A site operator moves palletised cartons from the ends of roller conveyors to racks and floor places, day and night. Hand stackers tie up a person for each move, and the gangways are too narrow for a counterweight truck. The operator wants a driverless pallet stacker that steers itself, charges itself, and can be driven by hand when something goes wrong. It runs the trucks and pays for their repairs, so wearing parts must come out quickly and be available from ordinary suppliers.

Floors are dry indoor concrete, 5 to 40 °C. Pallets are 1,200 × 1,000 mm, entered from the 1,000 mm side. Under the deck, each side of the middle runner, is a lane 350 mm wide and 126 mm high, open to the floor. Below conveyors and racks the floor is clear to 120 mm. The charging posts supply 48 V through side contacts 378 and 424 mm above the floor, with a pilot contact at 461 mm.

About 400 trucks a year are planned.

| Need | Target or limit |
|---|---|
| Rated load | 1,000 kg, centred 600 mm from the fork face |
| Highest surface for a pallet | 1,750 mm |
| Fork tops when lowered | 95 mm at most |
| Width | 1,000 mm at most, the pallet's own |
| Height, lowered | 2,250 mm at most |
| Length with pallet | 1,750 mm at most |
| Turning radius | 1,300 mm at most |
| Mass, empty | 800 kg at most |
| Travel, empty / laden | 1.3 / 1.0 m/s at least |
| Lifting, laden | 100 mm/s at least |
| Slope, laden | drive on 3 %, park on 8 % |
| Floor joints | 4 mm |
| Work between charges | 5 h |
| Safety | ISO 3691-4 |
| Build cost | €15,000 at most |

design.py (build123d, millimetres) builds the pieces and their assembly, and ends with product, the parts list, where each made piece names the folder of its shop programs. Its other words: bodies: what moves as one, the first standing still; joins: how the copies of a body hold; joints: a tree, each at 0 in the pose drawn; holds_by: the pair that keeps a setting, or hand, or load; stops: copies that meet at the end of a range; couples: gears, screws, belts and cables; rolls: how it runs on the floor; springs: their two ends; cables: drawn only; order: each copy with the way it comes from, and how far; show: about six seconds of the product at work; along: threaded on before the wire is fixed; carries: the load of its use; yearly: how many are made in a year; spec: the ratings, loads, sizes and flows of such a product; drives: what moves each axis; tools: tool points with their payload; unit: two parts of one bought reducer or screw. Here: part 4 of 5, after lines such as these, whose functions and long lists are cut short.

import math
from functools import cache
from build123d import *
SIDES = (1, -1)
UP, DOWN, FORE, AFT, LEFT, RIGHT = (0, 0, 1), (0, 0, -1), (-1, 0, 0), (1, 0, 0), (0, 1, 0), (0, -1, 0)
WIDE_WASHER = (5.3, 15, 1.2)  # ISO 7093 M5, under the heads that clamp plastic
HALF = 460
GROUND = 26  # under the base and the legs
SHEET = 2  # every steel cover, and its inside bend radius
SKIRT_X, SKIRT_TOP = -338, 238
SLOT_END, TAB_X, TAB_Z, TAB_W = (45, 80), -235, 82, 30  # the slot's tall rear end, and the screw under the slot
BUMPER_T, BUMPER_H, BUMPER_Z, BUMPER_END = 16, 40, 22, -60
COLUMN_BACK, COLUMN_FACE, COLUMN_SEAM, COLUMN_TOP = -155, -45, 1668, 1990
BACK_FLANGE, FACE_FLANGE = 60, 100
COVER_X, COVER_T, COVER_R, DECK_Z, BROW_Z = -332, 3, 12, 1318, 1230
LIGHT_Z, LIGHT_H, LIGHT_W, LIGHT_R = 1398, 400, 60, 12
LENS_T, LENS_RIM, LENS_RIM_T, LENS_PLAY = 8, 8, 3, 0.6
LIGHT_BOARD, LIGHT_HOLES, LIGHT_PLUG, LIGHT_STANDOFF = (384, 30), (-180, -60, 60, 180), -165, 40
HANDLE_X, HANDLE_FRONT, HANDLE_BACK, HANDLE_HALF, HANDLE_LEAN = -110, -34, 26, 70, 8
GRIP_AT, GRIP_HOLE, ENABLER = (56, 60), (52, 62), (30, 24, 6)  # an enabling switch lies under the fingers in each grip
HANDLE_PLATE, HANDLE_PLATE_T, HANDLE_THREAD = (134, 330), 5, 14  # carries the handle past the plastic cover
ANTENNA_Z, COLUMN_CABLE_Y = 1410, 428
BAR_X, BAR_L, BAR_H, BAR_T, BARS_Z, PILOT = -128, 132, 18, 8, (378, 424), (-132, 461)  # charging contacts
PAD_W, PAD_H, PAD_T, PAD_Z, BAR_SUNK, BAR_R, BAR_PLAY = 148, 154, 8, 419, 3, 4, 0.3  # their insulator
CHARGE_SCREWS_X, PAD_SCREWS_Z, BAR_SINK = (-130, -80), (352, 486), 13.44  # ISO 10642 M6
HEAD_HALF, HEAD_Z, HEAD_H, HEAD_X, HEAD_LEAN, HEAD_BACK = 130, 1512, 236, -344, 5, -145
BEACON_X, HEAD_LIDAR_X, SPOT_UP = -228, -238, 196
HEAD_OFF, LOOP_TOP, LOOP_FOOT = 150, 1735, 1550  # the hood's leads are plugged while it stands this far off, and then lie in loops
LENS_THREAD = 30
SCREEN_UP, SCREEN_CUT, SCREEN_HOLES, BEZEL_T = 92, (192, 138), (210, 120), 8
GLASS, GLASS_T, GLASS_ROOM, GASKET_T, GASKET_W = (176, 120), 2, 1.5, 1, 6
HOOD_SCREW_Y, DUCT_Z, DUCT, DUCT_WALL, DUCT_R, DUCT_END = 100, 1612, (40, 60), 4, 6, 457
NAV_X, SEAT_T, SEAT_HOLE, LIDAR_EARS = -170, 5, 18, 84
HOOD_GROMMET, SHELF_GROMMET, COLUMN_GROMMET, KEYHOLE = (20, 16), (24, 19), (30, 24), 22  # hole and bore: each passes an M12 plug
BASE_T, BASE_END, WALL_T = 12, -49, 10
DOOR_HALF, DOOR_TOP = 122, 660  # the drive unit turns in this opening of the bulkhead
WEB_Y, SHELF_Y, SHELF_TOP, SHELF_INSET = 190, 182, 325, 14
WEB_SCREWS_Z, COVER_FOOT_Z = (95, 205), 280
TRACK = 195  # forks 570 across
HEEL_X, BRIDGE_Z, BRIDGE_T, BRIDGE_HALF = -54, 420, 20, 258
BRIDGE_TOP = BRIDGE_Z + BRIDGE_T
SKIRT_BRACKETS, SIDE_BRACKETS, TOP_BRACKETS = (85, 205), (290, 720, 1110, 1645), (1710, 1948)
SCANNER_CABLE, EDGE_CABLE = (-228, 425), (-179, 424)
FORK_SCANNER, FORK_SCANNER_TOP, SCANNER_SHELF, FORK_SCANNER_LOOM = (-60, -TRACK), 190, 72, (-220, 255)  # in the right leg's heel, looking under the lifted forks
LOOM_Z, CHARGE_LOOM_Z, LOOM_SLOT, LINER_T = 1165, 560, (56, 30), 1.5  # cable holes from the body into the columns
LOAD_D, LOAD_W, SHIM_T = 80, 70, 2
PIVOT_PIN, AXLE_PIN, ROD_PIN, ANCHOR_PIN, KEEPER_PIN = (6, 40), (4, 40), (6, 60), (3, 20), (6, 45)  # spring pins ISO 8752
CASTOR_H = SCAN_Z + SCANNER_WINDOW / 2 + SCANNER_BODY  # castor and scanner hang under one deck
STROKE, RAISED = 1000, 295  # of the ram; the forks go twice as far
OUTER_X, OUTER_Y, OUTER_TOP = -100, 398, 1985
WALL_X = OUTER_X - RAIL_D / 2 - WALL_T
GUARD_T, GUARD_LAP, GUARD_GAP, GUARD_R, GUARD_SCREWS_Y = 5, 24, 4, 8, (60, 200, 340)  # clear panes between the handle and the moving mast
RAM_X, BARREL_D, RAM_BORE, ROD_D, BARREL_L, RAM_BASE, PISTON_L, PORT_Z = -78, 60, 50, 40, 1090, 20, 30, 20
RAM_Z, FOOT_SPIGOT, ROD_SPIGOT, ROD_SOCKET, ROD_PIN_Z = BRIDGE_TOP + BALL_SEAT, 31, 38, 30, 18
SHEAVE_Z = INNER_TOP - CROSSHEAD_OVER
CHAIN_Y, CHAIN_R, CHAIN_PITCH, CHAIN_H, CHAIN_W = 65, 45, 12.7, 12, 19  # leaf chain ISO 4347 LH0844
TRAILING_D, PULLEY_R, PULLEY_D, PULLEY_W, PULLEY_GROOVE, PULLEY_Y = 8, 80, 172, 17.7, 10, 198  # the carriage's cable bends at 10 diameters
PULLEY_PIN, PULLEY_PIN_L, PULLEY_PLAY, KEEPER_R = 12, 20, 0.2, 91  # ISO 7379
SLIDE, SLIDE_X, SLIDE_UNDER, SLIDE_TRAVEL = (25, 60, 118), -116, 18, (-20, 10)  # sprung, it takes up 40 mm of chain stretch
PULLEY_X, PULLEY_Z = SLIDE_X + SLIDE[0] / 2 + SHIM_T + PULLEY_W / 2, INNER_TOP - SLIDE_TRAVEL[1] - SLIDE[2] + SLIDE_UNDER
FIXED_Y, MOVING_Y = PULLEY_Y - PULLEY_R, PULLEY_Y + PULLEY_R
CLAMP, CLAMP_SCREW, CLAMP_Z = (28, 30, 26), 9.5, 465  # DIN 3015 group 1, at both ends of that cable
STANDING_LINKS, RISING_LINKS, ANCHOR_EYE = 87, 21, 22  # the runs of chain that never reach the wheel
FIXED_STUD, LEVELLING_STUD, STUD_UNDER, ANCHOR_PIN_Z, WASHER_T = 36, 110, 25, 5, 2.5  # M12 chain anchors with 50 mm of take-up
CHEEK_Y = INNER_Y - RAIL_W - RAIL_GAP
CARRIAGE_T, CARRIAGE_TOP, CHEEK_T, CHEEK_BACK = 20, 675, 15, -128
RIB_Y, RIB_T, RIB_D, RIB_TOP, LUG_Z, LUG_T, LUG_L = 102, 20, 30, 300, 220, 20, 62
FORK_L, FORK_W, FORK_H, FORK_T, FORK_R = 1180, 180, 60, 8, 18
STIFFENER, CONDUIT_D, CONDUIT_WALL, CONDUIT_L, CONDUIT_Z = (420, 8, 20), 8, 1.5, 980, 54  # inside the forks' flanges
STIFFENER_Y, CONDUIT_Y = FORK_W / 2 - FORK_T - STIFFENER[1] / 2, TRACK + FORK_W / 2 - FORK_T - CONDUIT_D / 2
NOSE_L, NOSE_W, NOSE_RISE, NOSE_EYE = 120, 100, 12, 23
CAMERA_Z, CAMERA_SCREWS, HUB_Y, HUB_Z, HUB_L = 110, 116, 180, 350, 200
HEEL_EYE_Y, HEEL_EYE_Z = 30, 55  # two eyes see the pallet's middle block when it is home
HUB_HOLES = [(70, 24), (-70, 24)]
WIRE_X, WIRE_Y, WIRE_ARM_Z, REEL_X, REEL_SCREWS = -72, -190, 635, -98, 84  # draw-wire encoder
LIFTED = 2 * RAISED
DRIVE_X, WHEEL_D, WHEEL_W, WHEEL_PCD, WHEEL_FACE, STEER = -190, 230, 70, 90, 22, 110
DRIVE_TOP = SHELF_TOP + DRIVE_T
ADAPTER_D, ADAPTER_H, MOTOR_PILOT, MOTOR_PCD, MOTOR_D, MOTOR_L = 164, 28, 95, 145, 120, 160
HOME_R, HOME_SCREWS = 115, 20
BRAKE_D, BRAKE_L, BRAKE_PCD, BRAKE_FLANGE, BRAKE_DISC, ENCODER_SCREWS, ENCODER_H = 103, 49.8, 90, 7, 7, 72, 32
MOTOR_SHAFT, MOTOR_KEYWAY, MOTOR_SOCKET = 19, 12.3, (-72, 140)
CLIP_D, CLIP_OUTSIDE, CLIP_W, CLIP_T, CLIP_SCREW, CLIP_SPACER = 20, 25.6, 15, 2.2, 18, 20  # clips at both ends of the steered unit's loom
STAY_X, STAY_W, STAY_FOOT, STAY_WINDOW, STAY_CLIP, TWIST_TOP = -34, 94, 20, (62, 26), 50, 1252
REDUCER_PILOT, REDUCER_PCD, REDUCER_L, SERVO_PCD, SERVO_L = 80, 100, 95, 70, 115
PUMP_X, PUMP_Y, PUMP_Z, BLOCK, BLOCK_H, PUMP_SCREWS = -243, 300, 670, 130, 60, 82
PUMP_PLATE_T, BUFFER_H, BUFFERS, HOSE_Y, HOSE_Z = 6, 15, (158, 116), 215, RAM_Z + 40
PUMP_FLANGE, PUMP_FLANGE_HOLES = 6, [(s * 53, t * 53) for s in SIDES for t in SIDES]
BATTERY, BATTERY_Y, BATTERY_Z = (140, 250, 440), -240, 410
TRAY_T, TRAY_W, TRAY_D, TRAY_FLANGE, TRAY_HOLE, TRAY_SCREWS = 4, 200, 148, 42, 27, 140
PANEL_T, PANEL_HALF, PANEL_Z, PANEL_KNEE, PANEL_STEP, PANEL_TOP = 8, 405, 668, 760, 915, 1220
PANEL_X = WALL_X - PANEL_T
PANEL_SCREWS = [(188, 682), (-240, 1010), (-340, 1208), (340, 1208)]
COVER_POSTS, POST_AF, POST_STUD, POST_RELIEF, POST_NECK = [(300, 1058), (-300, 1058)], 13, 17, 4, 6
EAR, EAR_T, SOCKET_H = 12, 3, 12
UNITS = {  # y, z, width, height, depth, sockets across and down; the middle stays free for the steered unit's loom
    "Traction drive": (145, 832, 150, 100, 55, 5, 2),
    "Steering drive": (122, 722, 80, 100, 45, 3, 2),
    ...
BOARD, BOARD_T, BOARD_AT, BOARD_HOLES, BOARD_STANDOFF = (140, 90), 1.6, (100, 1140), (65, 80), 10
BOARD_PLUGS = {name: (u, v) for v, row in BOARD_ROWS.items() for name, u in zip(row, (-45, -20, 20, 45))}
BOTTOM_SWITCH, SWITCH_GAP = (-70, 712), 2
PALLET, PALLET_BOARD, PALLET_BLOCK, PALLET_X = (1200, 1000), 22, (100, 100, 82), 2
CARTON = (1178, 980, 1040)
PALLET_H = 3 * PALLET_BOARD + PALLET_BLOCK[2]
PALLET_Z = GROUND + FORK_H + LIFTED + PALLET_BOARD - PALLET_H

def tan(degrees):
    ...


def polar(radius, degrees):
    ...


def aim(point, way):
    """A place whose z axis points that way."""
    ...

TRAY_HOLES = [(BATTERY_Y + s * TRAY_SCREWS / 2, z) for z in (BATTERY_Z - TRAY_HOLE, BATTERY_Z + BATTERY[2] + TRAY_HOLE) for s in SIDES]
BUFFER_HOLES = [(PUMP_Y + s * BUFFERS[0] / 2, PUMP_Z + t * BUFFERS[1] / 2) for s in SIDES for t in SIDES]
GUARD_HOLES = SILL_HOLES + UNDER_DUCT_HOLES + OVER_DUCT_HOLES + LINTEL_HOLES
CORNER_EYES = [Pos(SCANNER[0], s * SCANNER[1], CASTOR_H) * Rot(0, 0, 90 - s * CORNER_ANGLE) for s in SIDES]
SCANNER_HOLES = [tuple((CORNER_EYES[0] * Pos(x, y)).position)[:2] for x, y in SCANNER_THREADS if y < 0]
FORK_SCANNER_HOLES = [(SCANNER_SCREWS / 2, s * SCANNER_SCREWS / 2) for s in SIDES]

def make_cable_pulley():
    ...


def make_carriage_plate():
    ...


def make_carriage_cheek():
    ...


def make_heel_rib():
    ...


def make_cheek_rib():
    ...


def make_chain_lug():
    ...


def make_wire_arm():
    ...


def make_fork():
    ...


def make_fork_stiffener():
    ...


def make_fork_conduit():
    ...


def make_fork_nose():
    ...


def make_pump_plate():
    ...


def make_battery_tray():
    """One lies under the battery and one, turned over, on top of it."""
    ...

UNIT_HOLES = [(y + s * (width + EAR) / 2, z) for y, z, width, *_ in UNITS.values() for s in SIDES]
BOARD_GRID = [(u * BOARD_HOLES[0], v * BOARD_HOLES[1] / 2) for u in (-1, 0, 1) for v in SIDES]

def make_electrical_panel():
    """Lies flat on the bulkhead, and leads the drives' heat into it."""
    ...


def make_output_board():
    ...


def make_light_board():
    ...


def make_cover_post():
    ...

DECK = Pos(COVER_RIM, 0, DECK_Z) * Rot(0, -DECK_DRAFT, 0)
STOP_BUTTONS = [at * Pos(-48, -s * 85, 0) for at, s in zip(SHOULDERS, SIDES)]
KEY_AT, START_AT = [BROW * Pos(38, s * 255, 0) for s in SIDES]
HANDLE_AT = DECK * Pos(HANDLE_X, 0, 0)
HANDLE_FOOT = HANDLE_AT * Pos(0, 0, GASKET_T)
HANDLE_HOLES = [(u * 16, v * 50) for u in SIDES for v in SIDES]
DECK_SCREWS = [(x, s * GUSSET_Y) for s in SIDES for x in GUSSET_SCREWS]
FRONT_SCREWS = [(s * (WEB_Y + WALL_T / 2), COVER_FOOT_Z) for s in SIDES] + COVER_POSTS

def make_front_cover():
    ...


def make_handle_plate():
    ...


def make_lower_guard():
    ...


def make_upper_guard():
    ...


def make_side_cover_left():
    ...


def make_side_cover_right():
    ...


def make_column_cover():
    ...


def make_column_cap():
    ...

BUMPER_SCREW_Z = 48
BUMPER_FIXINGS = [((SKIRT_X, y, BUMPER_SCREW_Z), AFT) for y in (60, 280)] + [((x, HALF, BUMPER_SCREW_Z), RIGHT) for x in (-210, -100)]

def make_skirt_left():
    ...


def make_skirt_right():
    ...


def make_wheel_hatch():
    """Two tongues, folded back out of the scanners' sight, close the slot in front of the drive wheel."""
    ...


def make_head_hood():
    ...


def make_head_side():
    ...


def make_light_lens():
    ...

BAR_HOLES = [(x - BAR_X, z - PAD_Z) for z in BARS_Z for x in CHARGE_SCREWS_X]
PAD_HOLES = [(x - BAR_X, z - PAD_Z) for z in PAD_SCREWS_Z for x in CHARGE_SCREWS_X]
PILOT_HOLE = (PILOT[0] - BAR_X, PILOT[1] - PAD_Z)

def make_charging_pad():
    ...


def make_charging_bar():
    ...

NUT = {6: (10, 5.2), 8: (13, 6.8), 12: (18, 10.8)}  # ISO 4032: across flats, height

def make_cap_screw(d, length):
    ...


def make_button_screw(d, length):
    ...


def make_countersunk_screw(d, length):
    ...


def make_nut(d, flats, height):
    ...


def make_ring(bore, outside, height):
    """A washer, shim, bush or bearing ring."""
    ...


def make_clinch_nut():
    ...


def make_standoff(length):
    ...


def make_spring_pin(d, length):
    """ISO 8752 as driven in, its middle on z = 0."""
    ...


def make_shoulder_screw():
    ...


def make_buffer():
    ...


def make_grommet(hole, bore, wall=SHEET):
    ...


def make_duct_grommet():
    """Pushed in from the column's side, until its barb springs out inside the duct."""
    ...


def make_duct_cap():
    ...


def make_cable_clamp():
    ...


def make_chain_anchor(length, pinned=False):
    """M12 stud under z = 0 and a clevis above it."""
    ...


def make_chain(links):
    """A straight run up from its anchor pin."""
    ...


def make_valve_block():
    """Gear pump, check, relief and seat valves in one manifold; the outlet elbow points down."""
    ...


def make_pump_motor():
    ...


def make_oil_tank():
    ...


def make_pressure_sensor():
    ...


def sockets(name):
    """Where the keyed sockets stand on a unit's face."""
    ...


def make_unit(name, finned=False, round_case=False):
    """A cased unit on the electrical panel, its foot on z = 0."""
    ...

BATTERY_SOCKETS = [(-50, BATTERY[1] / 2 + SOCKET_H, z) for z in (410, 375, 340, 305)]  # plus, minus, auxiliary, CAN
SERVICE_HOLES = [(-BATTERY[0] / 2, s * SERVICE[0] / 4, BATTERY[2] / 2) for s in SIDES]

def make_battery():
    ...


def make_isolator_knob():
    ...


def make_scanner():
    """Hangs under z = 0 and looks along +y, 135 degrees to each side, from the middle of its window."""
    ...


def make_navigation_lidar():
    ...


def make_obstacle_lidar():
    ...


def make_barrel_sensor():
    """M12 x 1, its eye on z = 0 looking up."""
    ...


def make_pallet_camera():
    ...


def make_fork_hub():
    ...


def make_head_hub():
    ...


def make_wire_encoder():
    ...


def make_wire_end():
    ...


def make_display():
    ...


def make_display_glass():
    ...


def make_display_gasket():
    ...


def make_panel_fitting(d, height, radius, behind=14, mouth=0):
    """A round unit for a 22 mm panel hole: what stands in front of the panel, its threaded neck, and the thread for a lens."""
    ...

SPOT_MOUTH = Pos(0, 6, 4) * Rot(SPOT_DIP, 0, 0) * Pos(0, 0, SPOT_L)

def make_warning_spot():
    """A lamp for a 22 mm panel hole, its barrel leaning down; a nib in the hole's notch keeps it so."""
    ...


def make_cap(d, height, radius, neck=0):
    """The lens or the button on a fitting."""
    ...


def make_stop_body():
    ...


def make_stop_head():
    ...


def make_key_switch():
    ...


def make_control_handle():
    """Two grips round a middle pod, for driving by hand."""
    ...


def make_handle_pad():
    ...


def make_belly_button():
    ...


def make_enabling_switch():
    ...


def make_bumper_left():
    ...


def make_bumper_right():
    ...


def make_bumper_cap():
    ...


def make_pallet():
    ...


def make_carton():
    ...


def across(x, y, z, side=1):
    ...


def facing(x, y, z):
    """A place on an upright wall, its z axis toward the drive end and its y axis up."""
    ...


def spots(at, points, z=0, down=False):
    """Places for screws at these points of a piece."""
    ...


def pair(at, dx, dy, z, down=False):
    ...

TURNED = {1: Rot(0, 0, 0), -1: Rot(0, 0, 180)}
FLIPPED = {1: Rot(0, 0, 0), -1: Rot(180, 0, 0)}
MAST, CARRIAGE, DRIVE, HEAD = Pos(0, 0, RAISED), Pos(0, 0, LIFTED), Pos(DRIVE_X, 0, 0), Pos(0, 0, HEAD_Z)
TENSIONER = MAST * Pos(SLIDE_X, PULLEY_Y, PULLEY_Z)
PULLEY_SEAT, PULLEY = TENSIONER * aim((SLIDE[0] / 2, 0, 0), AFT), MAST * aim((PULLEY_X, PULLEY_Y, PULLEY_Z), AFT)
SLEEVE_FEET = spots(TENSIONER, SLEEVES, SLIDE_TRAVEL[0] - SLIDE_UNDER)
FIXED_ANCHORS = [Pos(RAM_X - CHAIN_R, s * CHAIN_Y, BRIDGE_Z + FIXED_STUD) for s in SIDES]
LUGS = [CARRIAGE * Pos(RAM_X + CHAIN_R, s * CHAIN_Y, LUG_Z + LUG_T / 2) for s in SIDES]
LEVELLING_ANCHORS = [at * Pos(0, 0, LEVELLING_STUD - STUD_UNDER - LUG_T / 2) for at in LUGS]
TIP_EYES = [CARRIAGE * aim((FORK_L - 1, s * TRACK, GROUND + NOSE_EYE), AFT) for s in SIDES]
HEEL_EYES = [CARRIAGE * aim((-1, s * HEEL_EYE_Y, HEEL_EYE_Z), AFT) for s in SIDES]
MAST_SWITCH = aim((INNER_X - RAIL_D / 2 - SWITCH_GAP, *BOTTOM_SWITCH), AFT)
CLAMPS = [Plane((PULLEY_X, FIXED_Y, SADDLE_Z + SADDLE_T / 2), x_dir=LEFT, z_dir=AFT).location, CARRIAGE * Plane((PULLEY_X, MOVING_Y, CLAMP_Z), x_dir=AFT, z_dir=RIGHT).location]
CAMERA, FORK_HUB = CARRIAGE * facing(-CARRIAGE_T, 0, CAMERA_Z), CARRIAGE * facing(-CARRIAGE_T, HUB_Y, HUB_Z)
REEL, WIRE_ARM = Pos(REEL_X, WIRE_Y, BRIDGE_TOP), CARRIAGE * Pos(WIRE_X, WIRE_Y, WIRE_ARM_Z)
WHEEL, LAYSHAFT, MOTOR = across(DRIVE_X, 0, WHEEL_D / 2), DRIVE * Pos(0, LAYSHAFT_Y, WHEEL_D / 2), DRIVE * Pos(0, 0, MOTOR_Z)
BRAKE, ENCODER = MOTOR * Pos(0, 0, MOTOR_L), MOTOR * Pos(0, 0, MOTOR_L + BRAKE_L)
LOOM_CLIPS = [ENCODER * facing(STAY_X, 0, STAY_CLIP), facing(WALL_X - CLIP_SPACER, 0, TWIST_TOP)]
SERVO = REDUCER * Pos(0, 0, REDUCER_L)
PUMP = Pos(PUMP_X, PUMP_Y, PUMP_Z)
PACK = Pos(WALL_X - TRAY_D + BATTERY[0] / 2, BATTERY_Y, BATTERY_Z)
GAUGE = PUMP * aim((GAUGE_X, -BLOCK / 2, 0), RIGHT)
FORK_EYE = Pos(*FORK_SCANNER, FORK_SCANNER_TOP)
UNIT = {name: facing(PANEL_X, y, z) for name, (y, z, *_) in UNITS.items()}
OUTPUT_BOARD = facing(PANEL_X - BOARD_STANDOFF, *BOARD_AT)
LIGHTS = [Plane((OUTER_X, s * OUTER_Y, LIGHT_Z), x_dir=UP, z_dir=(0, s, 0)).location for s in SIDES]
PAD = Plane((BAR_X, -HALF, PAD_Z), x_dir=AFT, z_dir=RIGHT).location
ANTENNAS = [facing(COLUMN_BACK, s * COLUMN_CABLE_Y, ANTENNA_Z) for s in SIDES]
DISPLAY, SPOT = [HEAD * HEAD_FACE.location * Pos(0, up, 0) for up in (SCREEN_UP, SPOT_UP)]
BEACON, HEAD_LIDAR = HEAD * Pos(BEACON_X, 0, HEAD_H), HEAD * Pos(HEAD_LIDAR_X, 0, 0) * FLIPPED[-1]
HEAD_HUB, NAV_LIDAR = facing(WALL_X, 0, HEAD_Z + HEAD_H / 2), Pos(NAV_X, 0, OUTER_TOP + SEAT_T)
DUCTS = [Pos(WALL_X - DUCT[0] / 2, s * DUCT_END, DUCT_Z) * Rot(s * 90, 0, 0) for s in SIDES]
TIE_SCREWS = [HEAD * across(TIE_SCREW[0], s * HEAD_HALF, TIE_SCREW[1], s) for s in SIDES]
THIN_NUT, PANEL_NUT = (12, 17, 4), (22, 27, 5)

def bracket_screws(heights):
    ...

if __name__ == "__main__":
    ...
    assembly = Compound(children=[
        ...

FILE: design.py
        *[at * Pos(0, 0, -SHIM_T) * FLIPPED[-1] * make_cap_screw(8, 160) for at in SLEEVE_FEET],  # Tensioner screw
        PULLEY_SEAT * make_ring(PULLEY_PIN + 0.1, 18, SHIM_T),  # Pulley shim-1
        PULLEY * make_cable_pulley(),  # Cable pulley-1
        PULLEY_SEAT * make_shoulder_screw(),  # Pulley screw-1
        TENSIONER * aim(((KEEPER_PIN[1] - SLIDE[0]) / 2, 0, KEEPER_R), AFT) * make_spring_pin(*KEEPER_PIN),  # Cable keeper pin-1
        *[at * make_chain_anchor(FIXED_STUD) for at in FIXED_ANCHORS],  # Fixed anchor
        *[at * Pos(0, 0, ANCHOR_EYE) * make_chain(STANDING_LINKS) for at in FIXED_ANCHORS],  # Standing chain
        *[at * Pos(0, 0, BRIDGE_T - FIXED_STUD) * make_nut(12, *NUT[12]) for at in FIXED_ANCHORS],  # Anchor nut
        *[at * make_chain_anchor(LEVELLING_STUD, True) for at in LEVELLING_ANCHORS],  # Levelling anchor
        *[at * Pos(0, 0, ANCHOR_EYE) * make_chain(RISING_LINKS) for at in LEVELLING_ANCHORS],  # Rising chain
        *[at * FLIPPED[s] * Pos(0, 0, LUG_T / 2) * make_ring(13, 24, WASHER_T) for s in SIDES for at in LUGS],  # Levelling washer
        *[at * FLIPPED[s] * Pos(0, 0, LUG_T / 2 + WASHER_T) * make_nut(12, *NUT[12]) for s in SIDES for at in LUGS],  # Levelling nut
        *[at * aim((0, 0, ANCHOR_PIN_Z - LEVELLING_STUD), AFT) * make_spring_pin(*ANCHOR_PIN) for at in LEVELLING_ANCHORS],  # Anchor roll pin

        CARRIAGE * Pos(-CARRIAGE_T, 0, 0) * make_carriage_plate(),  # Carriage plate-1
        *[CARRIAGE * Pos(0, s * (CHEEK_Y - CHEEK_T / 2), 0) * make_carriage_cheek() for s in SIDES],  # Carriage cheek
        *[CARRIAGE * Pos(-CARRIAGE_T, s * (RIB_Y + RIB_T / 2), GROUND) * make_heel_rib() for s in SIDES],  # Heel rib
        *[CARRIAGE * Pos(-CARRIAGE_T, s * (CHEEK_Y - 1.5 * CHEEK_T), GROUND) * make_cheek_rib() for s in SIDES],  # Cheek rib
        *[at * FLIPPED[s] * make_chain_lug() for at, s in zip(LUGS, SIDES)],  # Chain lug
        *[CARRIAGE * Pos(0, s * TRACK, GROUND) * make_fork() for s in SIDES],  # Fork
        *[CARRIAGE * Pos(FORK_L - NOSE_L, s * TRACK, GROUND) * make_fork_nose() for s in SIDES],  # Fork nose
        *[CARRIAGE * Pos(0, s * TRACK + t * STIFFENER_Y, GROUND) * make_fork_stiffener() for s in SIDES for t in SIDES],  # Fork stiffener
        *[CARRIAGE * aim((-CARRIAGE_T, s * CONDUIT_Y, CONDUIT_Z), AFT) * make_fork_conduit() for s in SIDES],  # Fork conduit
        WIRE_ARM * make_wire_arm(),  # Wire arm-1
        WIRE_ARM * make_wire_end(),  # Wire end-1
        REEL * make_wire_encoder(),  # Height encoder-1
        *[at * make_cap_screw(4, 10) for at in pair(REEL, 0, REEL_SCREWS, EAR_T)],  # Height encoder screw
        *[at * make_barrel_sensor() for at in TIP_EYES],  # Tip sensor
        *[at * Pos(0, 0, 1 - FORK_T) * FLIPPED[-1] * make_nut(*THIN_NUT) for at in TIP_EYES],  # Tip sensor nut
        *[at * make_barrel_sensor() for at in HEEL_EYES],  # Heel sensor
        *[at * Pos(0, 0, 1 - CARRIAGE_T) * FLIPPED[-1] * make_nut(*THIN_NUT) for at in HEEL_EYES],  # Heel sensor nut
        MAST_SWITCH * make_barrel_sensor(),  # Bottom switch-1
        aim((WALL_X, *BOTTOM_SWITCH), FORE) * make_nut(*THIN_NUT),  # Bottom switch nut-1
        CAMERA * make_pallet_camera(),  # Pallet camera-1
        *[at * make_cap_screw(4, 10) for at in pair(CAMERA, CAMERA_SCREWS, 0, EAR_T)],  # Camera screw
        FORK_HUB * make_fork_hub(),  # Fork hub-1
        *[at * make_cap_screw(4, 10) for at in spots(FORK_HUB, HUB_HOLES, EAR_T)],  # Fork hub screw
        *[at * make_cable_clamp() for at in CLAMPS],  # Cable clamp
        *[at * Pos(CLAMP_SCREW, 0, CLAMP[2] / 2) * make_cap_screw(6, 35) for at in CLAMPS],  # Cable clamp screw

        PUMP * make_valve_block(),  # Valve block-1
        PUMP * Pos(0, 0, BLOCK_H / 2) * make_pump_motor(),  # Pump motor-1
        PUMP * Pos(0, 0, -BLOCK_H / 2) * make_oil_tank(),  # Oil tank-1
        GAUGE * make_pressure_sensor(),  # Pressure sensor-1
        *[at * make_cap_screw(6, 16) for s in SIDES for at in spots(PUMP * FLIPPED[s], PUMP_FLANGE_HOLES, BLOCK_H / 2 + PUMP_FLANGE)],  # Power unit screw
        PUMP * Pos(BLOCK / 2, 0, 0) * make_pump_plate(),  # Pump plate-1
        *[PUMP * aim((BLOCK / 2 + PUMP_PLATE_T, s * PUMP_SCREWS / 2, 0), AFT) * make_cap_screw(10, 25) for s in SIDES],  # Pump screw
        *[facing(WALL_X, y, z) * make_buffer() for y, z in BUFFER_HOLES],  # Pump mount
        *[facing(WALL_X - BUFFER_H - PUMP_PLATE_T, y, z) * make_cap_screw(6, 12) for y, z in BUFFER_HOLES],  # Pump mount screw
        PACK * make_battery(),  # Battery-1
        PACK * facing(*SERVICE_HOLES[0]) * make_isolator_knob(),  # Isolator knob-1
        PACK * facing(*SERVICE_HOLES[1]) * make_panel_fitting(40, 18, 3),  # Charging socket-1
        *[Pos(WALL_X, BATTERY_Y, BATTERY_Z + BATTERY[2] * (s < 0)) * FLIPPED[s] * make_battery_tray() for s in SIDES],  # Battery tray
        *[facing(WALL_X - TRAY_T, y, z) * make_cap_screw(8, 12) for y, z in TRAY_HOLES],  # Tray screw
        *[PACK * facing(-BATTERY[0] / 2 - TRAY_T, s * TRAY_SCREWS / 2, z) * make_button_screw(6, 12) for s in SIDES for z in (TRAY_HOLE, BATTERY[2] - TRAY_HOLE)],  # Battery screw
        Pos(PANEL_X, 0, PANEL_Z) * make_electrical_panel(),  # Electrical panel-1
        *[facing(PANEL_X, y, z) * make_cap_screw(6, 16) for y, z in PANEL_SCREWS],  # Panel screw
        *[facing(PANEL_X, y, z) * make_cover_post() for y, z in COVER_POSTS],  # Cover post
        UNIT["Traction drive"] * make_unit("Traction drive", finned=True),  # Traction drive-1
        UNIT["Steering drive"] * make_unit("Steering drive", finned=True),  # Steering drive-1
        UNIT["Charge contactor"] * make_unit("Charge contactor", round_case=True),  # Charge contactor-1
        UNIT["Fuse holder"] * make_unit("Fuse holder"),  # Fuse holder-1
        UNIT["Main contactor"] * make_unit("Main contactor", round_case=True),  # Main contactor-1
        UNIT["Second contactor"] * make_unit("Second contactor", round_case=True),  # Second contactor-1
        UNIT["Power rail"] * make_unit("Power rail"),  # Power rail-1
        UNIT["Converter"] * make_unit("Converter", finned=True),  # Converter-1
        UNIT["Pump controller"] * make_unit("Pump controller", finned=True),  # Pump controller-1
        UNIT["Computer"] * make_unit("Computer", finned=True),  # Computer-1
        UNIT["Safety controller"] * make_unit("Safety controller"),  # Safety controller-1
        UNIT["Brake module"] * make_unit("Brake module"),  # Brake module-1
        UNIT["Radio"] * make_unit("Radio"),  # Radio-1
        UNIT["Sounder"] * make_unit("Sounder", round_case=True),  # Sounder-1
        UNIT["Tilt sensor"] * make_unit("Tilt sensor"),  # Tilt sensor-1
        *[facing(PANEL_X - EAR_T, y, z) * make_cap_screw(4, 10) for y, z in UNIT_HOLES],  # Unit screw
        OUTPUT_BOARD * make_output_board(),  # Output board-1
        *[at * make_standoff(BOARD_STANDOFF) for at in spots(OUTPUT_BOARD, BOARD_GRID, -BOARD_STANDOFF)],  # Board standoff
        *[at * make_cap_screw(3, 6) for at in spots(OUTPUT_BOARD, BOARD_GRID, BOARD_T)],  # Board screw
        *[at * make_scanner() for at in CORNER_EYES],  # Corner scanner
        *[Pos(x, s * y, CASTOR_H + BASE_T) * make_cap_screw(5, 20) for s in SIDES for x, y in SCANNER_HOLES],  # Scanner screw
        FORK_EYE * Rot(0, 0, -90) * make_scanner(),  # Fork scanner-1
        *[at * make_cap_screw(5, 20) for at in spots(FORK_EYE, FORK_SCANNER_HOLES, BASE_T)],  # Fork scanner screw
        NAV_LIDAR * make_navigation_lidar(),  # Navigation lidar-1
        *[at * make_cap_screw(4, 8) for at in pair(NAV_LIDAR, 0, LIDAR_EARS, EAR_T)],  # Navigation lidar screw

        HEAD * make_head_hood(),  # Head hood-1
        *[HEAD * Pos(0, s * (HEAD_HALF - SHEET / 2), 0) * make_head_side() for s in SIDES],  # Head side
        *[at * make_button_screw(4, 10) for z in (HEAD_H, 0) for at in pair(HEAD * Pos(WALL_X + WALL_T / 2, 0, 0), 0, 2 * HOOD_SCREW_Y, z, not z)],  # Hood screw
        HEAD * Pos(NAV_X, 0, HEAD_H) * make_grommet(*HOOD_GROMMET),  # Hood grommet-1
        *[at * make_button_screw(6, 16) for at in TIE_SCREWS],  # Head side screw
        *[at * Pos(0, 0, -SHEET) * FLIPPED[-1] * make_nut(6, *NUT[6]) for at in TIE_SCREWS],  # Head side nut
        HEAD_HUB * make_head_hub(),  # Head hub-1
        *[at * make_cap_screw(4, 10) for at in pair(HEAD_HUB, HUB_L + EAR, 0, EAR_T)],  # Head hub screw
        DISPLAY * make_display(),  # Display-1
        DISPLAY * Pos(0, 0, BEZEL_T - GLASS_T) * make_display_gasket(),  # Display gasket-1
        DISPLAY * Pos(0, 0, BEZEL_T) * make_display_glass(),  # Display glass-1
        *[DISPLAY * hole * Pos(0, 0, -SHEET) * FLIPPED[-1] * make_cap_screw(4, 8) for hole in GridLocations(*SCREEN_HOLES, 2, 2)],  # Display screw
        HEAD_LIDAR * make_obstacle_lidar(),  # Obstacle lidar-1
        *[at * make_clinch_nut() for at in pair(HEAD_LIDAR, 0, LIDAR_EARS, -SHEET, True)],  # Hood clinch nut
        *[at * make_cap_screw(4, 8) for at in pair(HEAD_LIDAR, 0, LIDAR_EARS, EAR_T)],  # Obstacle lidar screw
        BEACON * make_panel_fitting(58, 22, 3, mouth=LENS_THREAD),  # Beacon base-1
        BEACON * Pos(0, 0, 22) * make_cap(52, 58, 10, LENS_THREAD),  # Beacon lens-1
        SPOT * make_warning_spot(),  # Warning spot-1
        SPOT * SPOT_MOUTH * make_cap(34, 4, 3, LENS_THREAD),  # Warning spot lens-1
        *[at * Pos(0, 0, -SHEET) * FLIPPED[-1] * make_nut(*PANEL_NUT) for at in (BEACON, SPOT)],  # Lamp nut

        Pos(0, 0, 0) * make_front_cover(),  # Front cover-1
        *[facing(COVER_X, y, z) * make_ring(*WIDE_WASHER) for y, z in FRONT_SCREWS],  # Front cover washer
        *[facing(COVER_X - WIDE_WASHER[2], y, z) * make_button_screw(5, 12) for y, z in FRONT_SCREWS],  # Front cover screw
        *[at * make_stop_body() for at in STOP_BUTTONS],  # Stop button
        *[at * Pos(0, 0, 11) * make_stop_head() for at in STOP_BUTTONS],  # Stop button head
        KEY_AT * make_key_switch(),  # Key switch-1
        START_AT * make_panel_fitting(30, 8, 2, 40),  # Reset button-1
        START_AT * Pos(0, 0, 8) * make_cap(24, 4, 2),  # Reset button cap-1
        *[at * Pos(0, 0, -COVER_T) * FLIPPED[-1] * make_nut(*PANEL_NUT) for at in (*STOP_BUTTONS, KEY_AT, START_AT)],  # Button nut
        HANDLE_AT * make_handle_pad(),  # Handle pad-1
        HANDLE_FOOT * make_control_handle(),  # Control handle-1
        HANDLE_FOOT * Pos(HANDLE_FRONT, 0, 0) * Rot(0, HANDLE_LEAN, 0) * facing(0, 0, 28) * make_belly_button(),  # Belly button-1
        *[HANDLE_FOOT * Pos(0, s * (GRIP_AT[0] + GRIP_HOLE[0] / 2), GRIP_AT[1]) * Rot(s * 90, 0, 0) * make_enabling_switch() for s in SIDES],  # Enabling switch
        DECK * Pos(0, 0, -COVER_T - HANDLE_PLATE_T) * make_handle_plate(),  # Handle plate-1
        *[at * make_cap_screw(5, 20) for at in spots(HANDLE_AT, HANDLE_HOLES, -COVER_T - HANDLE_PLATE_T, True)],  # Handle screw
        *[at * make_button_screw(6, 16) for at in spots(DECK, DECK_SCREWS, -COVER_T)],  # Deck screw
        *[Pos(WALL_X - GUARD_T / 2, 0, DUCT_Z) * TURNED[s] * make_lower_guard() for s in SIDES],  # Lower guard
        *[Pos(WALL_X - GUARD_T / 2, 0, DUCT_Z) * TURNED[s] * make_upper_guard() for s in SIDES],  # Upper guard
        *[facing(WALL_X - GUARD_T, y, z) * make_ring(*WIDE_WASHER) for y, z in GUARD_HOLES],  # Guard washer
        *[facing(WALL_X - GUARD_T - WIDE_WASHER[2], y, z) * make_button_screw(5, 12) for y, z in GUARD_HOLES],  # Guard screw
        Pos(0, HALF, 0) * make_side_cover_left(),  # Side cover left-1
        Pos(0, -HALF, 0) * make_side_cover_right(),  # Side cover right-1
        *[at * make_button_screw(5, 8) for at in bracket_screws(SIDE_BRACKETS)],  # Side cover screw
        *[Pos(0, s * HALF, sum(TOP_BRACKETS) / 2) * FLIPPED[s] * make_column_cover() for s in SIDES],  # Column cover
        *[Pos(OUTER_X, s * (HALF - FACE_FLANGE / 2), COLUMN_TOP - SHEET) * make_column_cap() for s in SIDES],  # Column cap
        *[at * make_button_screw(5, 8) for at in bracket_screws(TOP_BRACKETS)],  # Column screw
        *[at * Pos(0, 0, HALF - SHEET - LENS_RIM_T - OUTER_Y) * make_light_lens() for at in LIGHTS],  # Light lens
        *[at * Pos(0, 0, LIGHT_STANDOFF) * make_light_board() for at in LIGHTS],  # Light board
        *[at * Pos(x, 0, 0) * make_standoff(LIGHT_STANDOFF) for at in LIGHTS for x in LIGHT_HOLES],  # Light standoff
        *[at * Pos(x, 0, LIGHT_STANDOFF + BOARD_T) * make_cap_screw(3, 6) for at in LIGHTS for x in LIGHT_HOLES],  # Light screw
        *[at * make_panel_fitting(36, 28, 8) for at in ANTENNAS],  # Antenna
        *[at * Pos(0, 0, -SHEET) * FLIPPED[-1] * make_nut(*PANEL_NUT) for at in ANTENNAS],  # Antenna nut
        *[aim((WALL_X, s * COLUMN_CABLE_Y, DUCT_Z), AFT) * make_duct_grommet() for s in SIDES],  # Grommet
        *[at * make_duct_cap() for at in DUCTS],  # Duct cap
        PAD * make_charging_pad(),  # Charging pad-1
        *[PAD * Pos(0, z - PAD_Z, PAD_T - BAR_SUNK) * make_charging_bar() for z in BARS_Z],  # Charging bar
        *[at * make_countersunk_screw(6, 25) for at in spots(PAD, BAR_HOLES, PAD_T - BAR_SUNK + BAR_T)],  # Bar screw
        *[at * make_nut(6, *NUT[6]) for at in spots(PAD, BAR_HOLES, 0, True)],  # Bar nut
        *[at * make_nut(6, *NUT[6]) for at in spots(PAD, BAR_HOLES, -NUT[6][1], True)],  # Terminal nut
        *[PAD * Pos(*PILOT_HOLE, z) * make_ring(8.4, 24, SHIM_T) for z in (PAD_T, -SHIM_T)],  # Pilot washer
        PAD * Pos(*PILOT_HOLE, PAD_T + SHIM_T) * make_button_screw(8, 20),  # Pilot contact-1
        PAD * Pos(*PILOT_HOLE, -SHIM_T) * FLIPPED[-1] * make_nut(8, *NUT[8]),  # Pilot nut-1
        *[at * make_button_screw(4, 16) for at in spots(PAD, PAD_HOLES, PAD_T)],  # Pad screw
        *[at * make_clinch_nut() for at in spots(PAD, PAD_HOLES, -SHEET, True)],  # Pad clinch nut
        Pos(0, 0, 0) * make_skirt_left(),  # Skirt left-1
        Pos(0, 0, 0) * make_skirt_right(),  # Skirt right-1
        *[at * make_button_screw(5, 8) for at in bracket_screws(SKIRT_BRACKETS)],  # Skirt side screw
        *[across(TAB_X, s * HALF, TAB_Z, s) * make_button_screw(5, 10) for s in SIDES],  # Skirt tab screw
        Pos(SKIRT_X - SHEET, 0, 0) * make_wheel_hatch(),  # Wheel hatch-1
        *[facing(SKIRT_X - SHEET, s * (WEB_Y + WALL_T / 2), z) * make_button_screw(5, 12) for s in SIDES for z in WEB_SCREWS_Z],  # Skirt front screw
        Pos(0, 0, 0) * make_bumper_left(),  # Bumper left-1
        Pos(0, 0, 0) * make_bumper_right(),  # Bumper right-1
        *[Pos(BUMPER_END, s * (HALF + BUMPER_T / 2), BUMPER_Z) * make_bumper_cap() for s in SIDES],  # Bumper cap
        *[aim((x, s * y, z), (u, s * v, 0)) * Pos(0, 0, SHEET) * make_button_screw(5, 10) for s in SIDES for (x, y, z), (u, v, _) in BUMPER_FIXINGS],  # Bumper screw

        Pos(PALLET_X + PALLET[0] / 2, 0, PALLET_Z) * make_pallet(),  # Pallet-1
        Pos(PALLET[0] - CARTON[0] / 2, 0, PALLET_Z + PALLET_H) * make_carton(),  # Carton-1
    ])


# ---------------------------------------------------------------- Cables, hose and chains


def point(at, *local):
    return tuple((at * Pos(*local)).position)


def way(at):
    return list(Plane(at).z_dir)


def cable(d, colour, *route, radius=None):
    """A cable along these corners, each rounded; a body's name among them holds from there on."""
    body, corners = "frame", []
    for step in route:
        if isinstance(step, str):
            body = step
        else:
            corners.append((body, Vector(step)))
    legs = [b - a for (_, a), (_, b) in zip(corners, corners[1:])]
    room = [leg.length / (1 if k in (0, len(legs) - 1) else 2) for k, leg in enumerate(legs)]
    through = [(*corners[0], legs[0].normalized())]
    for k, (body, corner) in enumerate(corners[1:-1]):
        a, b = legs[k].normalized(), legs[k + 1].normalized()
        back = min((radius or 4 * d) * tan(a.get_angle(b) / 2), room[k], room[k + 1])
        through += [(body, corner - a * back, a), (body, corner + b * back, b)]
    through.append((*corners[-1], legs[-1].normalized()))
    kept = [p for p, before in zip(through, [None, *through]) if not before or (p[1] - before[1]).length > 1]
    return {"d": d, "finish": colour if " " in colour else f"{colour} plastic", "through": [[body, list(at), list(heading)] for body, at, heading in kept]}


SOCKETS = {  # row by row; those of the other units go by their numbers
    "Safety controller": (
        "handle", "traction encoder", "stop 1", "bumper 1", "scanner 1", "mode", "reset", "stop 2", "computer",
        *["spare"] * 9,
        "brake select", "traction loop", "steering loop", "steering encoder", "home", "pressure", "bumper 2", "scanner 2", "fork scanner",
        *["spare"] * 8, "tilt",
        "brake release", "pump enable", "traction off", "second contactor", "height", "steering off", "supply", "main contactor", "bottom",
    ),
    "Converter": ("head", "output board", "safety controller", "computer", "brake", "battery", "key", "spare"),
    "Brake module": ("small circuit", "large circuit", "select", "drive", "supply", "release"),
}


def safe(name):
    return "Safety controller", name

def socket(name, k):
    if name == "Output board":
        return point(OUTPUT_BOARD, *BOARD_PLUGS[k], BOARD_T)
    return point(UNIT[name], *sockets(name)[SOCKETS[name].index(k) if name in SOCKETS else k], UNITS[name][4] + SOCKET_H)


def into(name, k, lane):
    """The last two corners of a cable that comes to a socket in the plane x = lane."""
    end = socket(name, k)
    return (lane, *end[1:]), end


def link(d, colour, start, end, lane):
    """A cable between two sockets of the electrical panel: up or down, then across."""
    (a, first), (b, last) = into(*start, lane), into(*end, lane)
    knee = [(lane, a[1], b[2])] if min(abs(a[1] - b[1]), abs(a[2] - b[2])) > 8 * d else []
    return cable(d, colour, first, a, *knee, b, last)


def riser(x, y, name, k, lane):
    """Corners from an upright run at x, y over to a socket."""
    return (x, y, socket(name, k)[2]), *into(name, k, lane)


def from_height(z, name, k, lane):
    """Corners from that height in the plane x = lane, up or down to a socket."""
    return (lane, socket(name, k)[1], z), *into(name, k, lane)


def climb(y, z, name, k, lane):
    """Corners from y, z in the plane x = lane, up and over to a socket."""
    under = abs(y - socket(name, k)[1]) < 40
    return (lane, y, z), *riser(lane, y, name, k, lane)[under:]


def over_sheave(y):
    top = SHEAVE_Z + RAISED + CHAIN_R
    return "mast", (RAM_X + CHAIN_R, y, top), (RAM_X - CHAIN_R, y, top), "frame"


def from_battery(d, colour, k, y, end, lane):
    x, side, z = point(PACK, *BATTERY_SOCKETS[k])
    return cable(d, colour, (x, side, z), (x, y, z), *riser(lane, y, *end, lane))


def in_clip(clip, angle, up):
    """Where a lead of the steered unit's loom lies, that far over one of its clips."""
    x, y = polar(CLIP_D / 2 - 3.8, angle)
    return point(LOOM_CLIPS[clip], -y, up, CLIP_OUTSIDE / 2 - x)


def from_drive(d, colour, start, angle, end, lane):
    """From the steered unit through the lower clip, straight up to the clip on the steering axis, and over to a socket."""
    arch = in_clip(1, angle, 36 - polar(5, angle)[1])
    return cable(d, colour, "steer", *start, in_clip(0, angle, CLIP_W), "frame", in_clip(1, angle, -CLIP_W), arch, (lane, socket(*end)[1], arch[2]), *into(*end, lane))


def from_corner(d, start, x, y, end, lane, z):
    """From a sensor under the shelves, up a corner of the body at x, y, and across at that height."""
    return cable(d, "yellow", *start, (x, y, PANEL_STEP), (lane, y, z), (lane, socket(*end)[1], z), *into(*end, lane))


def down_column(s, x, dy, dz, name, k, lane):
    """Corners down a column, through the bulkhead and across to a socket."""
    y, z = s * (COLUMN_CABLE_Y + dy), LOOM_Z + dz
    return (x, y, z), (lane, y, z), *into(name, k, lane)


def hanging_loop(start, y, rise, z):
    """The slack of a lamp's lead in the head: across to y, down, and up again at rise. A plug in the lead lies at the duct's mouth."""
    return start, (start[0], y, start[2]), (start[0], y, LOOP_FOOT), (*rise, LOOP_FOOT), (*rise, z)


def standing_loop(u, x, y, z):
    """The slack of a lead from the head hub's socket at u: up under the roof, and down again at x, y."""
    turn = point(HEAD_HUB, u, 0, 69)
    return point(HEAD_HUB, u, 0, 48), turn, (*turn[:2], LOOP_TOP), (x, y, LOOP_TOP), (x, y, z)


HUB_UNDER, HUB_OVER = HUB_Z + LIFTED - 18, HUB_Z + LIFTED + 18
EYE_Z, HEEL_Z, BEHIND = GROUND + NOSE_EYE + LIFTED, HEEL_EYE_Z + LIFTED, -CARRIAGE_T - 3


def along_fork(s):
    return "carriage", (FORK_L - 29, s * TRACK, EYE_Z), (FORK_L - 60, s * TRACK, EYE_Z), *[(x, s * CONDUIT_Y, CONDUIT_Z + LIFTED) for x in (CONDUIT_L, BEHIND - 16)]


# Rails
#   48 V, 100 A for 30 s: battery with its own isolator, 100 A fuse, two contactors in series, power rail (25 mm2). Through its own fuse each, it feeds the traction drive
#     (38 A, 110 A for 3 s; 63 A fuse, 10 mm2), the steering drive (10 A, 30 A peak; 20 A fuse, 2.5 mm2) and the pump controller (45 to 60 A; 80 A fuse, 16 mm2).
#     The truck creeps while it lifts. Neither pole is tied to the chassis.
#   48 V, 30 A charge: charging bars, charge contactor, fuse, battery (16 mm2). The plus bar is cut off until the pilot contact is made.
#     A flat or isolated battery is charged at its own socket, beside the isolator in the front cover's window.
#   24 V, 12 A: the converter, on the battery's fused auxiliary outlet, started by the key switch. It feeds computer, safety controller, brake module, output board and hubs.
#   5 V and 3.3 V, 0.1 A: regulators on the output board.
# Drivers and inputs
#   Traction drive: traction motor (three single cores of 10 mm2). With the brake's two leads and the encoder's they are one loom of torsion cable,
#     which twists 180 degrees a metre at full lock over the 617 mm between its two clips.
#   Brake module: the brake's two coils (24 V, 0.55 A each), each released only while the safety controller and the traction drive's brake output both allow it.
#   Steering drive: steering motor. Pump controller: pump motor (2 x 16 mm2), lowering valve.
#   Safety controller, on two channels each: two stop buttons, two bumpers, two corner scanners, the fork scanner, the pressure sensor, the tilt sensor, and the encoders of
#     traction, steering and height, the first two looped on to their drives. Home and bottom switch prove the encoders' zero; the reset button ends a stop.
#     Also on two channels each: the key switch's mode and, through the handle's second lead, both enabling switches and the belly button.
#     Its outputs: torque-off of both drives, the pump controller's enable, release and selection of the brake's circuits, and both contactors' coils, whose mirror contacts it reads.
#   Computer: drives, battery, output board and handle by CAN; safety controller, radio, head hub (display, both lidars)
#     and fork hub (camera, tip and heel sensors) by Ethernet with 24 V; the pilot contact.
#   Output board: two side lights, beacon, warning spot, sounder, the charge contactor's coil. Its supply and that coil each have a plug that fits no other socket.
# Safety functions (ISO 3691-4)
#   A trip stops pump and lowering valve at once, and ramps the truck down under watch (SS1); then torque-off, contactors and brake follow.
#   The safety controller sets speed, ramp, brake and field by the direction, the lift, and the load that the pressure sensor weighs:
#                                               m/s   ramp m/s2   brake N m   stop m: ramp, brake alone   field m
#     drive end first, lift to 250, to 50 kg    1.5   1.7         5           0.66  0.79                  1.5
#       to 300 kg                               1.2   1.7         5           0.42  0.68                  1.4
#       to 1000 kg                              1.2   1.7         3 + 5       0.42  0.73                  1.4
#     forks first, lift 200 to 250, to 50 kg    1.3   1.0         5           0.85  0.59                  1.4
#       to 300 kg                               1.0   1.0         5           0.50  0.47                  1.1
#       to 1000 kg                              1.0   1.0         3 + 5       0.50  0.50                  1.1
#     either way, lift over 250                 0.3   0.6         3           0.08  0.12                  0.5
#   A latching relay in the brake module lays its one capacitor on the circuit that the table leaves out, which so falls in 1.5 s after the other,
#     also without power or controller. Parked, both act: 192 N m at the wheel hold the laden truck on 10 %.
#   Empty, the truck rears at 0.21 g with 250 of lift, where its stops reach 0.17 g, and at 0.13 g fully raised, where they reach 0.09 g.
#   No ramp asks the tyre for a friction over 0.4, and no step of the brake for over 0.46. Where lidar and encoder disagree, the computer drops to 0.3 m/s.
#   The motor's torque at the wheel is capped at 140 N m and rises to 320 with the load; over 250 of lift it is half of that.
#     Brake and motor act together only in the 1.7 m/s2 ramp with over 300 kg: the small circuit then leaves the motor 260 N m at most.
#   The scanners' fields follow the steering angle, and hold the stop on a brake that has lost a fifth, after 0.15 s of response.
#     The fork scanner sees under carriage and pallet from 200 of lift; lower, the truck goes forks first only into a pallet, at 0.3 m/s.
#   Key at manual: nothing moves unless an enabling switch is held in its middle position, and the truck is held to 0.3 m/s. The corner scanners stay live:
#     the safety controller draws their fields in to 250 from the bumper, and the driver walks outside them, at arm's length.
#     The belly button trips as a stop button does. The mode changes only at rest, with the reset button; at automatic the handle commands nothing.
#   Under 9 bar the carriage has landed: lowering ends before the chains hang slack.
#   Past the tilt sensor's angle, which tilt tests have to give, and over 250 of lift, the traction drive's torque stays off
#     and any rise of the forks trips a stop, at manual too. They can still be lowered.
CABLES = [  # without their plugs, lugs, sleeves and ties
    # the length of each lift chain that runs over its wheel
    *[cable(CHAIN_H, "blackened steel", "carriage", point(rising, 0, dy, ANCHOR_EYE + RISING_LINKS * CHAIN_PITCH), *over_sheave(s * CHAIN_Y + dy),
            point(standing, 0, dy, ANCHOR_EYE + STANDING_LINKS * CHAIN_PITCH), radius=CHAIN_R)
      for s, rising, standing in zip(SIDES, LEVELLING_ANCHORS, FIXED_ANCHORS) for dy in ((CHAIN_W - CHAIN_H) / 2, (CHAIN_H - CHAIN_W) / 2)],
    # DN6 pressure hose for 400 bar; without its swaged G3/8 ends
    cable(14, "black rubber", (PUMP_X, HOSE_Y, PUMP_Z - 45), (PUMP_X, HOSE_Y, HOSE_Z), *[(RAM_X, y, RAM_Z + PORT_Z) for y in (HOSE_Y, 80)], radius=75),
    cable(1, "stainless steel", (WIRE_X, WIRE_Y, BRIDGE_TOP + 86), "carriage", point(WIRE_ARM, 0, 0, -14)),  # draw wire

    from_battery(9, "red", 0, -66, ("Fuse holder", 1), -279),
    from_battery(9, "black", 1, -54, ("Power rail", 7), -243),
    from_battery(6, "red", 2, -42, ("Converter", "battery"), -264),
    from_battery(5, "violet", 3, -32, ("Computer", 6), -255),
    link(9, "red", ("Fuse holder", 0), ("Main contactor", 2), -255),
    link(8, "red", ("Fuse holder", 2), ("Charge contactor", 0), -261),
    link(9, "red", ("Main contactor", 0), ("Second contactor", 1), -258),
    link(9, "red", ("Second contactor", 0), ("Power rail", 3), -255),
    link(11, "orange", ("Power rail", 4), ("Traction drive", 1), -267),
    link(8, "orange", ("Power rail", 6), ("Steering drive", 2), -246),
    link(9, "red", ("Power rail", 0), ("Pump controller", 3), -267),
    link(9, "black", ("Power rail", 1), ("Pump controller", 2), -285),
    link(5, "blue", ("Output board", "SUPPLY"), ("Converter", "output board"), -285),
    link(5, "blue", ("Converter", "safety controller"), safe("supply"), -252),
    link(5, "blue", ("Converter", "computer"), ("Computer", 8), -300),
    link(5, "violet", ("Computer", 1), ("Output board", "CAN"), -270),
    link(5, "violet", ("Traction drive", 2), ("Computer", 7), -294),
    link(5, "violet", ("Traction drive", 5), ("Steering drive", 0), -249),
    link(5, "violet", ("Traction drive", 0), ("Pump controller", 7), -261),
    link(5, "green", ("Computer", 0), safe("computer"), -255),
    link(5, "green", ("Computer", 3), ("Radio", 1), -318),
    link(5, "green", ("Traction drive", 4), safe("traction loop"), -249),
    link(5, "green", ("Steering drive", 5), safe("steering loop"), -255),
    link(4, "yellow", ("Traction drive", 3), safe("traction off"), -300),
    link(4, "yellow", ("Steering drive", 1), safe("steering off"), -315),
    link(4, "yellow", ("Pump controller", 0), safe("pump enable"), -291),
    link(4, "yellow", ("Main contactor", 1), safe("main contactor"), -243),
    link(4, "yellow", ("Second contactor", 2), safe("second contactor"), -243),
    link(4, "yellow", safe("brake select"), ("Brake module", "select"), -252),
    link(4, "yellow", safe("brake release"), ("Brake module", "release"), -240),
    link(4, "grey", ("Traction drive", 9), ("Brake module", "drive"), -288),
    link(5, "blue", ("Brake module", "supply"), ("Converter", "brake"), -243),
    link(4, "grey", ("Output board", "CHARGE"), ("Charge contactor", 1), -291),
    cable(4, "grey", *into("Sounder", 0, -240)[::-1], (-240, 200, 1070), *into("Output board", "SOUNDER", -240)),
    cable(4, "yellow", *into("Tilt sensor", 0, -240)[::-1], *into(*safe("tilt"), -240)),

    *[from_drive(7, "orange", [point(MOTOR, MOTOR_SOCKET[0] + 4, y, z) for z in (MOTOR_SOCKET[1], MOTOR_L + BRAKE_L)] + [in_clip(0, angle, -20)], angle, ("Traction drive", k), lane)
      for y, angle, k, lane in ((8, 108, 6, -312), (0, 180, 7, -300), (-8, 252, 8, -309))],
    *[from_drive(4, "black", [in_clip(0, angle, -STAY_CLIP)], angle, ("Brake module", k), lane) for angle, k, lane in ((54, "small circuit", -249), (15, "large circuit", -258))],
    from_drive(6, "green", [point(ENCODER, *polar(29, 187), 12), in_clip(0, -36, -25)], -36, safe("traction encoder"), -258),
    cable(7, "orange", point(SERVO, 12, 10, SERVO_L + SOCKET_H), point(SERVO, 12, 10, SERVO_L + 70), *into("Steering drive", 3, -252)),
    cable(6, "green", point(SERVO, -12, 10, SERVO_L + SOCKET_H), point(SERVO, -12, 10, SERVO_L + 70), *climb(50, PANEL_Z, *safe("steering encoder"), -261)),
    cable(4, "grey", (DRIVE_X - HOME_R, 0, DRIVE_TOP + 12), (DRIVE_X - HOME_R, 0, PANEL_Z), *climb(0, PANEL_KNEE, *safe("home"), -267)),
    *[cable(9, colour, point(PUMP, -30, v, BLOCK_H / 2 + 194), (PUMP_X - 30, PUMP_Y + v, socket("Pump controller", k)[2]), socket("Pump controller", k))
      for colour, v, k in (("red", 20, 5), ("black", -20, 6))],
    cable(4, "grey", point(PUMP, 25, BLOCK / 2 + 20, 18), point(PUMP, 25, BLOCK / 2 + 20, 150), *into("Pump controller", 4, -243)),
    cable(4, "yellow", point(GAUGE, 0, 0, 45), point(GAUGE, 0, 0, 200), *climb(35, PANEL_KNEE, *safe("pressure"), -306)),

    *[from_corner(6, [point(at, 0, 0, 22), point(at, 0, 0, DRIVE_TOP - CASTOR_H), (SCANNER_CABLE[0], s * SCANNER_CABLE[1], 380)], SCANNER_CABLE[0], s * SCANNER_CABLE[1], safe(name), lane, 1084)
      for at, s, name, lane in zip(CORNER_EYES, SIDES, ("scanner 1", "scanner 2"), (-279, -270))],
    *[from_corner(4, [(EDGE_CABLE[0], s * HALF, BUMPER_SCREW_Z), *[(EDGE_CABLE[0], s * (EDGE_CABLE[1] + 4), z) for z in (BUMPER_SCREW_Z, 380)], (-246, s * (EDGE_CABLE[1] + 8), 480)],
                  -246, s * (EDGE_CABLE[1] + 8), safe(name), lane, 1042) for s, name, lane in ((1, "bumper 1", -273), (-1, "bumper 2", -273))],
    from_corner(6, [point(FORK_EYE, 0, 0, 22), (*FORK_SCANNER, FORK_SCANNER_LOOM[1]), *[(x, *FORK_SCANNER_LOOM) for x in (WALL_X + 35, WALL_X - 32)],
                    *[(EDGE_CABLE[0], 4 - EDGE_CABLE[1], z) for z in (FORK_SCANNER_LOOM[1], 380)], (-210, 24 - EDGE_CABLE[1], 480)], -210, 24 - EDGE_CABLE[1], safe("fork scanner"), -264, 1030),
    *[cable(5, "yellow", point(at, 0, 0, -47), point(at, 0, 0, -66), (lane, s * 300, 1206), (lane, socket(*safe(name))[1] + s * 60, 1206), *into(*safe(name), lane))
      for at, s, name, lane in zip(STOP_BUTTONS, SIDES, ("stop 1", "stop 2"), (-243, -252))],
    cable(4, "grey", point(START_AT, 0, 0, -40), point(START_AT, 0, 0, -64), *into(*safe("reset"), -252)),
    cable(4, "grey", point(KEY_AT, -5, 0, -40), point(KEY_AT, -5, 0, -60), *into("Converter", "key", -297)),
    cable(4, "yellow", point(KEY_AT, 5, 0, -40), point(KEY_AT, 5, 0, -60), *from_height(1232, *safe("mode"), -240)),
    cable(4, "grey", point(MAST_SWITCH, 0, 0, -28), *[(-255, BOTTOM_SWITCH[0], z) for z in (BOTTOM_SWITCH[1], 1070)], *from_height(1070, *safe("bottom"), -255)),
    cable(5, "violet", point(HANDLE_FOOT, 0, -4, -16), point(HANDLE_AT, 0, -4, -86), *from_height(1226, "Computer", 2, -264)),
    cable(6, "yellow", point(HANDLE_FOOT, 0, 4, -16), point(HANDLE_AT, 0, 4, -96), *into(*safe("handle"), -264)),
    cable(5, "yellow", point(REEL, -24, 30, 50), (REEL_X - 24, -102, BRIDGE_TOP + 50), *climb(-102, BRIDGE_TOP + 50, *safe("height"), -249)),

    cable(TRAILING_D, "black", "carriage", point(FORK_HUB, 8 - HUB_L / 2, 0, 24), (PULLEY_X, MOVING_Y, HUB_Z + LIFTED), "mast", *[(PULLEY_X, y, PULLEY_Z + RAISED + PULLEY_R) for y in (MOVING_Y, FIXED_Y)],
          "frame", (PULLEY_X, FIXED_Y, DOOR_TOP - PULLEY_R), *climb(84, DOOR_TOP - PULLEY_R, "Computer", 9, -318), radius=PULLEY_R),
    cable(4, "grey", *along_fork(1), (BEHIND - 10, CONDUIT_Y, HUB_UNDER)),
    cable(4, "grey", *along_fork(-1), (BEHIND, -CONDUIT_Y, HUB_OVER - 8), (BEHIND, HUB_Y - HUB_L / 2, HUB_OVER - 8)),
    *[cable(4, "grey", "carriage", (-29, s * HEEL_EYE_Y, HEEL_Z), (-45, s * HEEL_EYE_Y, HEEL_Z), (BEHIND, s * HEEL_EYE_Y, HUB_UNDER + up), (BEHIND, HUB_Y - HUB_L / 2, HUB_UNDER + up))
      for s, up in zip(SIDES, (7, 21))],
    cable(4, "green", "carriage", point(CAMERA, 0, 18, 3), (BEHIND, 0, HUB_UNDER + 14), (BEHIND, HUB_Y - HUB_L / 2, HUB_UNDER + 14)),

    *[cable(7, colour, (WALL_X - 24, s * HUB_L / 2, DUCT_Z), (WALL_X - 28, s * COLUMN_CABLE_Y, DUCT_Z), (OUTER_X - 22, s * COLUMN_CABLE_Y, DUCT_Z), *down_column(s, OUTER_X - 22, 0, 12, *end, lane))
      for s, colour, end, lane in ((1, "blue", ("Converter", "head"), -273), (-1, "green", ("Computer", 4), -273))],
    *[cable(4, "grey", point(at, LIGHT_PLUG - 4, 0, LIGHT_STANDOFF + 4), (OUTER_X + 26, s * (OUTER_Y + LIGHT_STANDOFF + 4), LIGHT_Z + LIGHT_PLUG - 12),
            *down_column(s, OUTER_X + 26, -9, 0, "Output board", k, lane)) for at, s, k, lane in zip(LIGHTS, SIDES, ("LIGHT_L", "LIGHT_R"), (-258, -282))],
    *[cable(3, "black", point(at, 0, 0, -14), point(at, 0, 0, -25), *down_column(s, COLUMN_BACK + 25, 6, -12, "Radio", k, lane)) for at, s, k, lane in zip(ANTENNAS, SIDES, (0, 2), (-264, -240))],
    *[cable(3, "grey", point(lamp, 0, 0, -14), *hanging_loop(point(lamp, 0, 0, -40), y, rise, DUCT_Z + dz), (WALL_X - 18, rise[1], DUCT_Z + dz), (WALL_X - 18, COLUMN_CABLE_Y + dy, DUCT_Z + dz),
            (OUTER_X - 12 + dz / 2, COLUMN_CABLE_Y + dy, DUCT_Z + dz), *down_column(1, OUTER_X - 12 + dz / 2, dy, dz - 6, "Output board", k, lane))
      for lamp, y, rise, dy, dz, k, lane in ((BEACON, 75, (BEACON_X, 110), 0, 5.5, "BEACON", -267), (SPOT, 118, (-255, 118), -5, -5.5, "SPOT", -237))],
    cable(5, "green", *standing_loop(80, -282, -108, point(DISPLAY, 0, 0, -54)[2]), point(DISPLAY, 60, 0, -54), point(DISPLAY, 60, 0, -32)),
    cable(5, "green", *standing_loop(40, -268, -40, DUCT_Z), point(HEAD_LIDAR, 0, 0, -45), point(HEAD_LIDAR, 0, 0, -SOCKET_H)),
    cable(5, "green", point(HEAD_HUB, 0, 0, 48), point(HEAD_HUB, 0, 0, 70), point(HEAD_HUB, 0, 60, 70), point(HEAD_HUB, 0, 60, WALL_X - NAV_X), (NAV_X, 0, OUTER_TOP + SEAT_T)),

    *[cable(d, colour, (x, -HALF + 12, z), (x, -COLUMN_CABLE_Y + 10, z), (x, -COLUMN_CABLE_Y + dy, CHARGE_LOOM_Z + dz), *climb(14 - COLUMN_CABLE_Y, CHARGE_LOOM_Z + dz, *end, lane))
      for d, colour, x, z, dy, dz, end, lane in ((8, "red", CHARGE_SCREWS_X[1], BARS_Z[1], 4, 14, ("Charge contactor", 2), -252),
                                                (8, "black", CHARGE_SCREWS_X[0], BARS_Z[0], 8, -8, ("Power rail", 2), -273), (4, "grey", *PILOT, -6, 2, ("Computer", 10), -258))],
]

# ---------------------------------------------------------------- Product


def each(name, *numbers):
    return [f"{name}-{n}" for n in numbers]


def upto(name, last, first=1):
    return each(name, *range(first, last + 1))


def one(*names):
    return [f"{name}-1" for name in names]


def made(material, finish, *names):
    return {name: {"folder": name.lower().replace(" ", "_"), "material": material, "finish": finish} for name in names}


def standard(size, *names, finish="zinc steel"):
    return {name: {"bought": size, "finish": finish} for name in names}
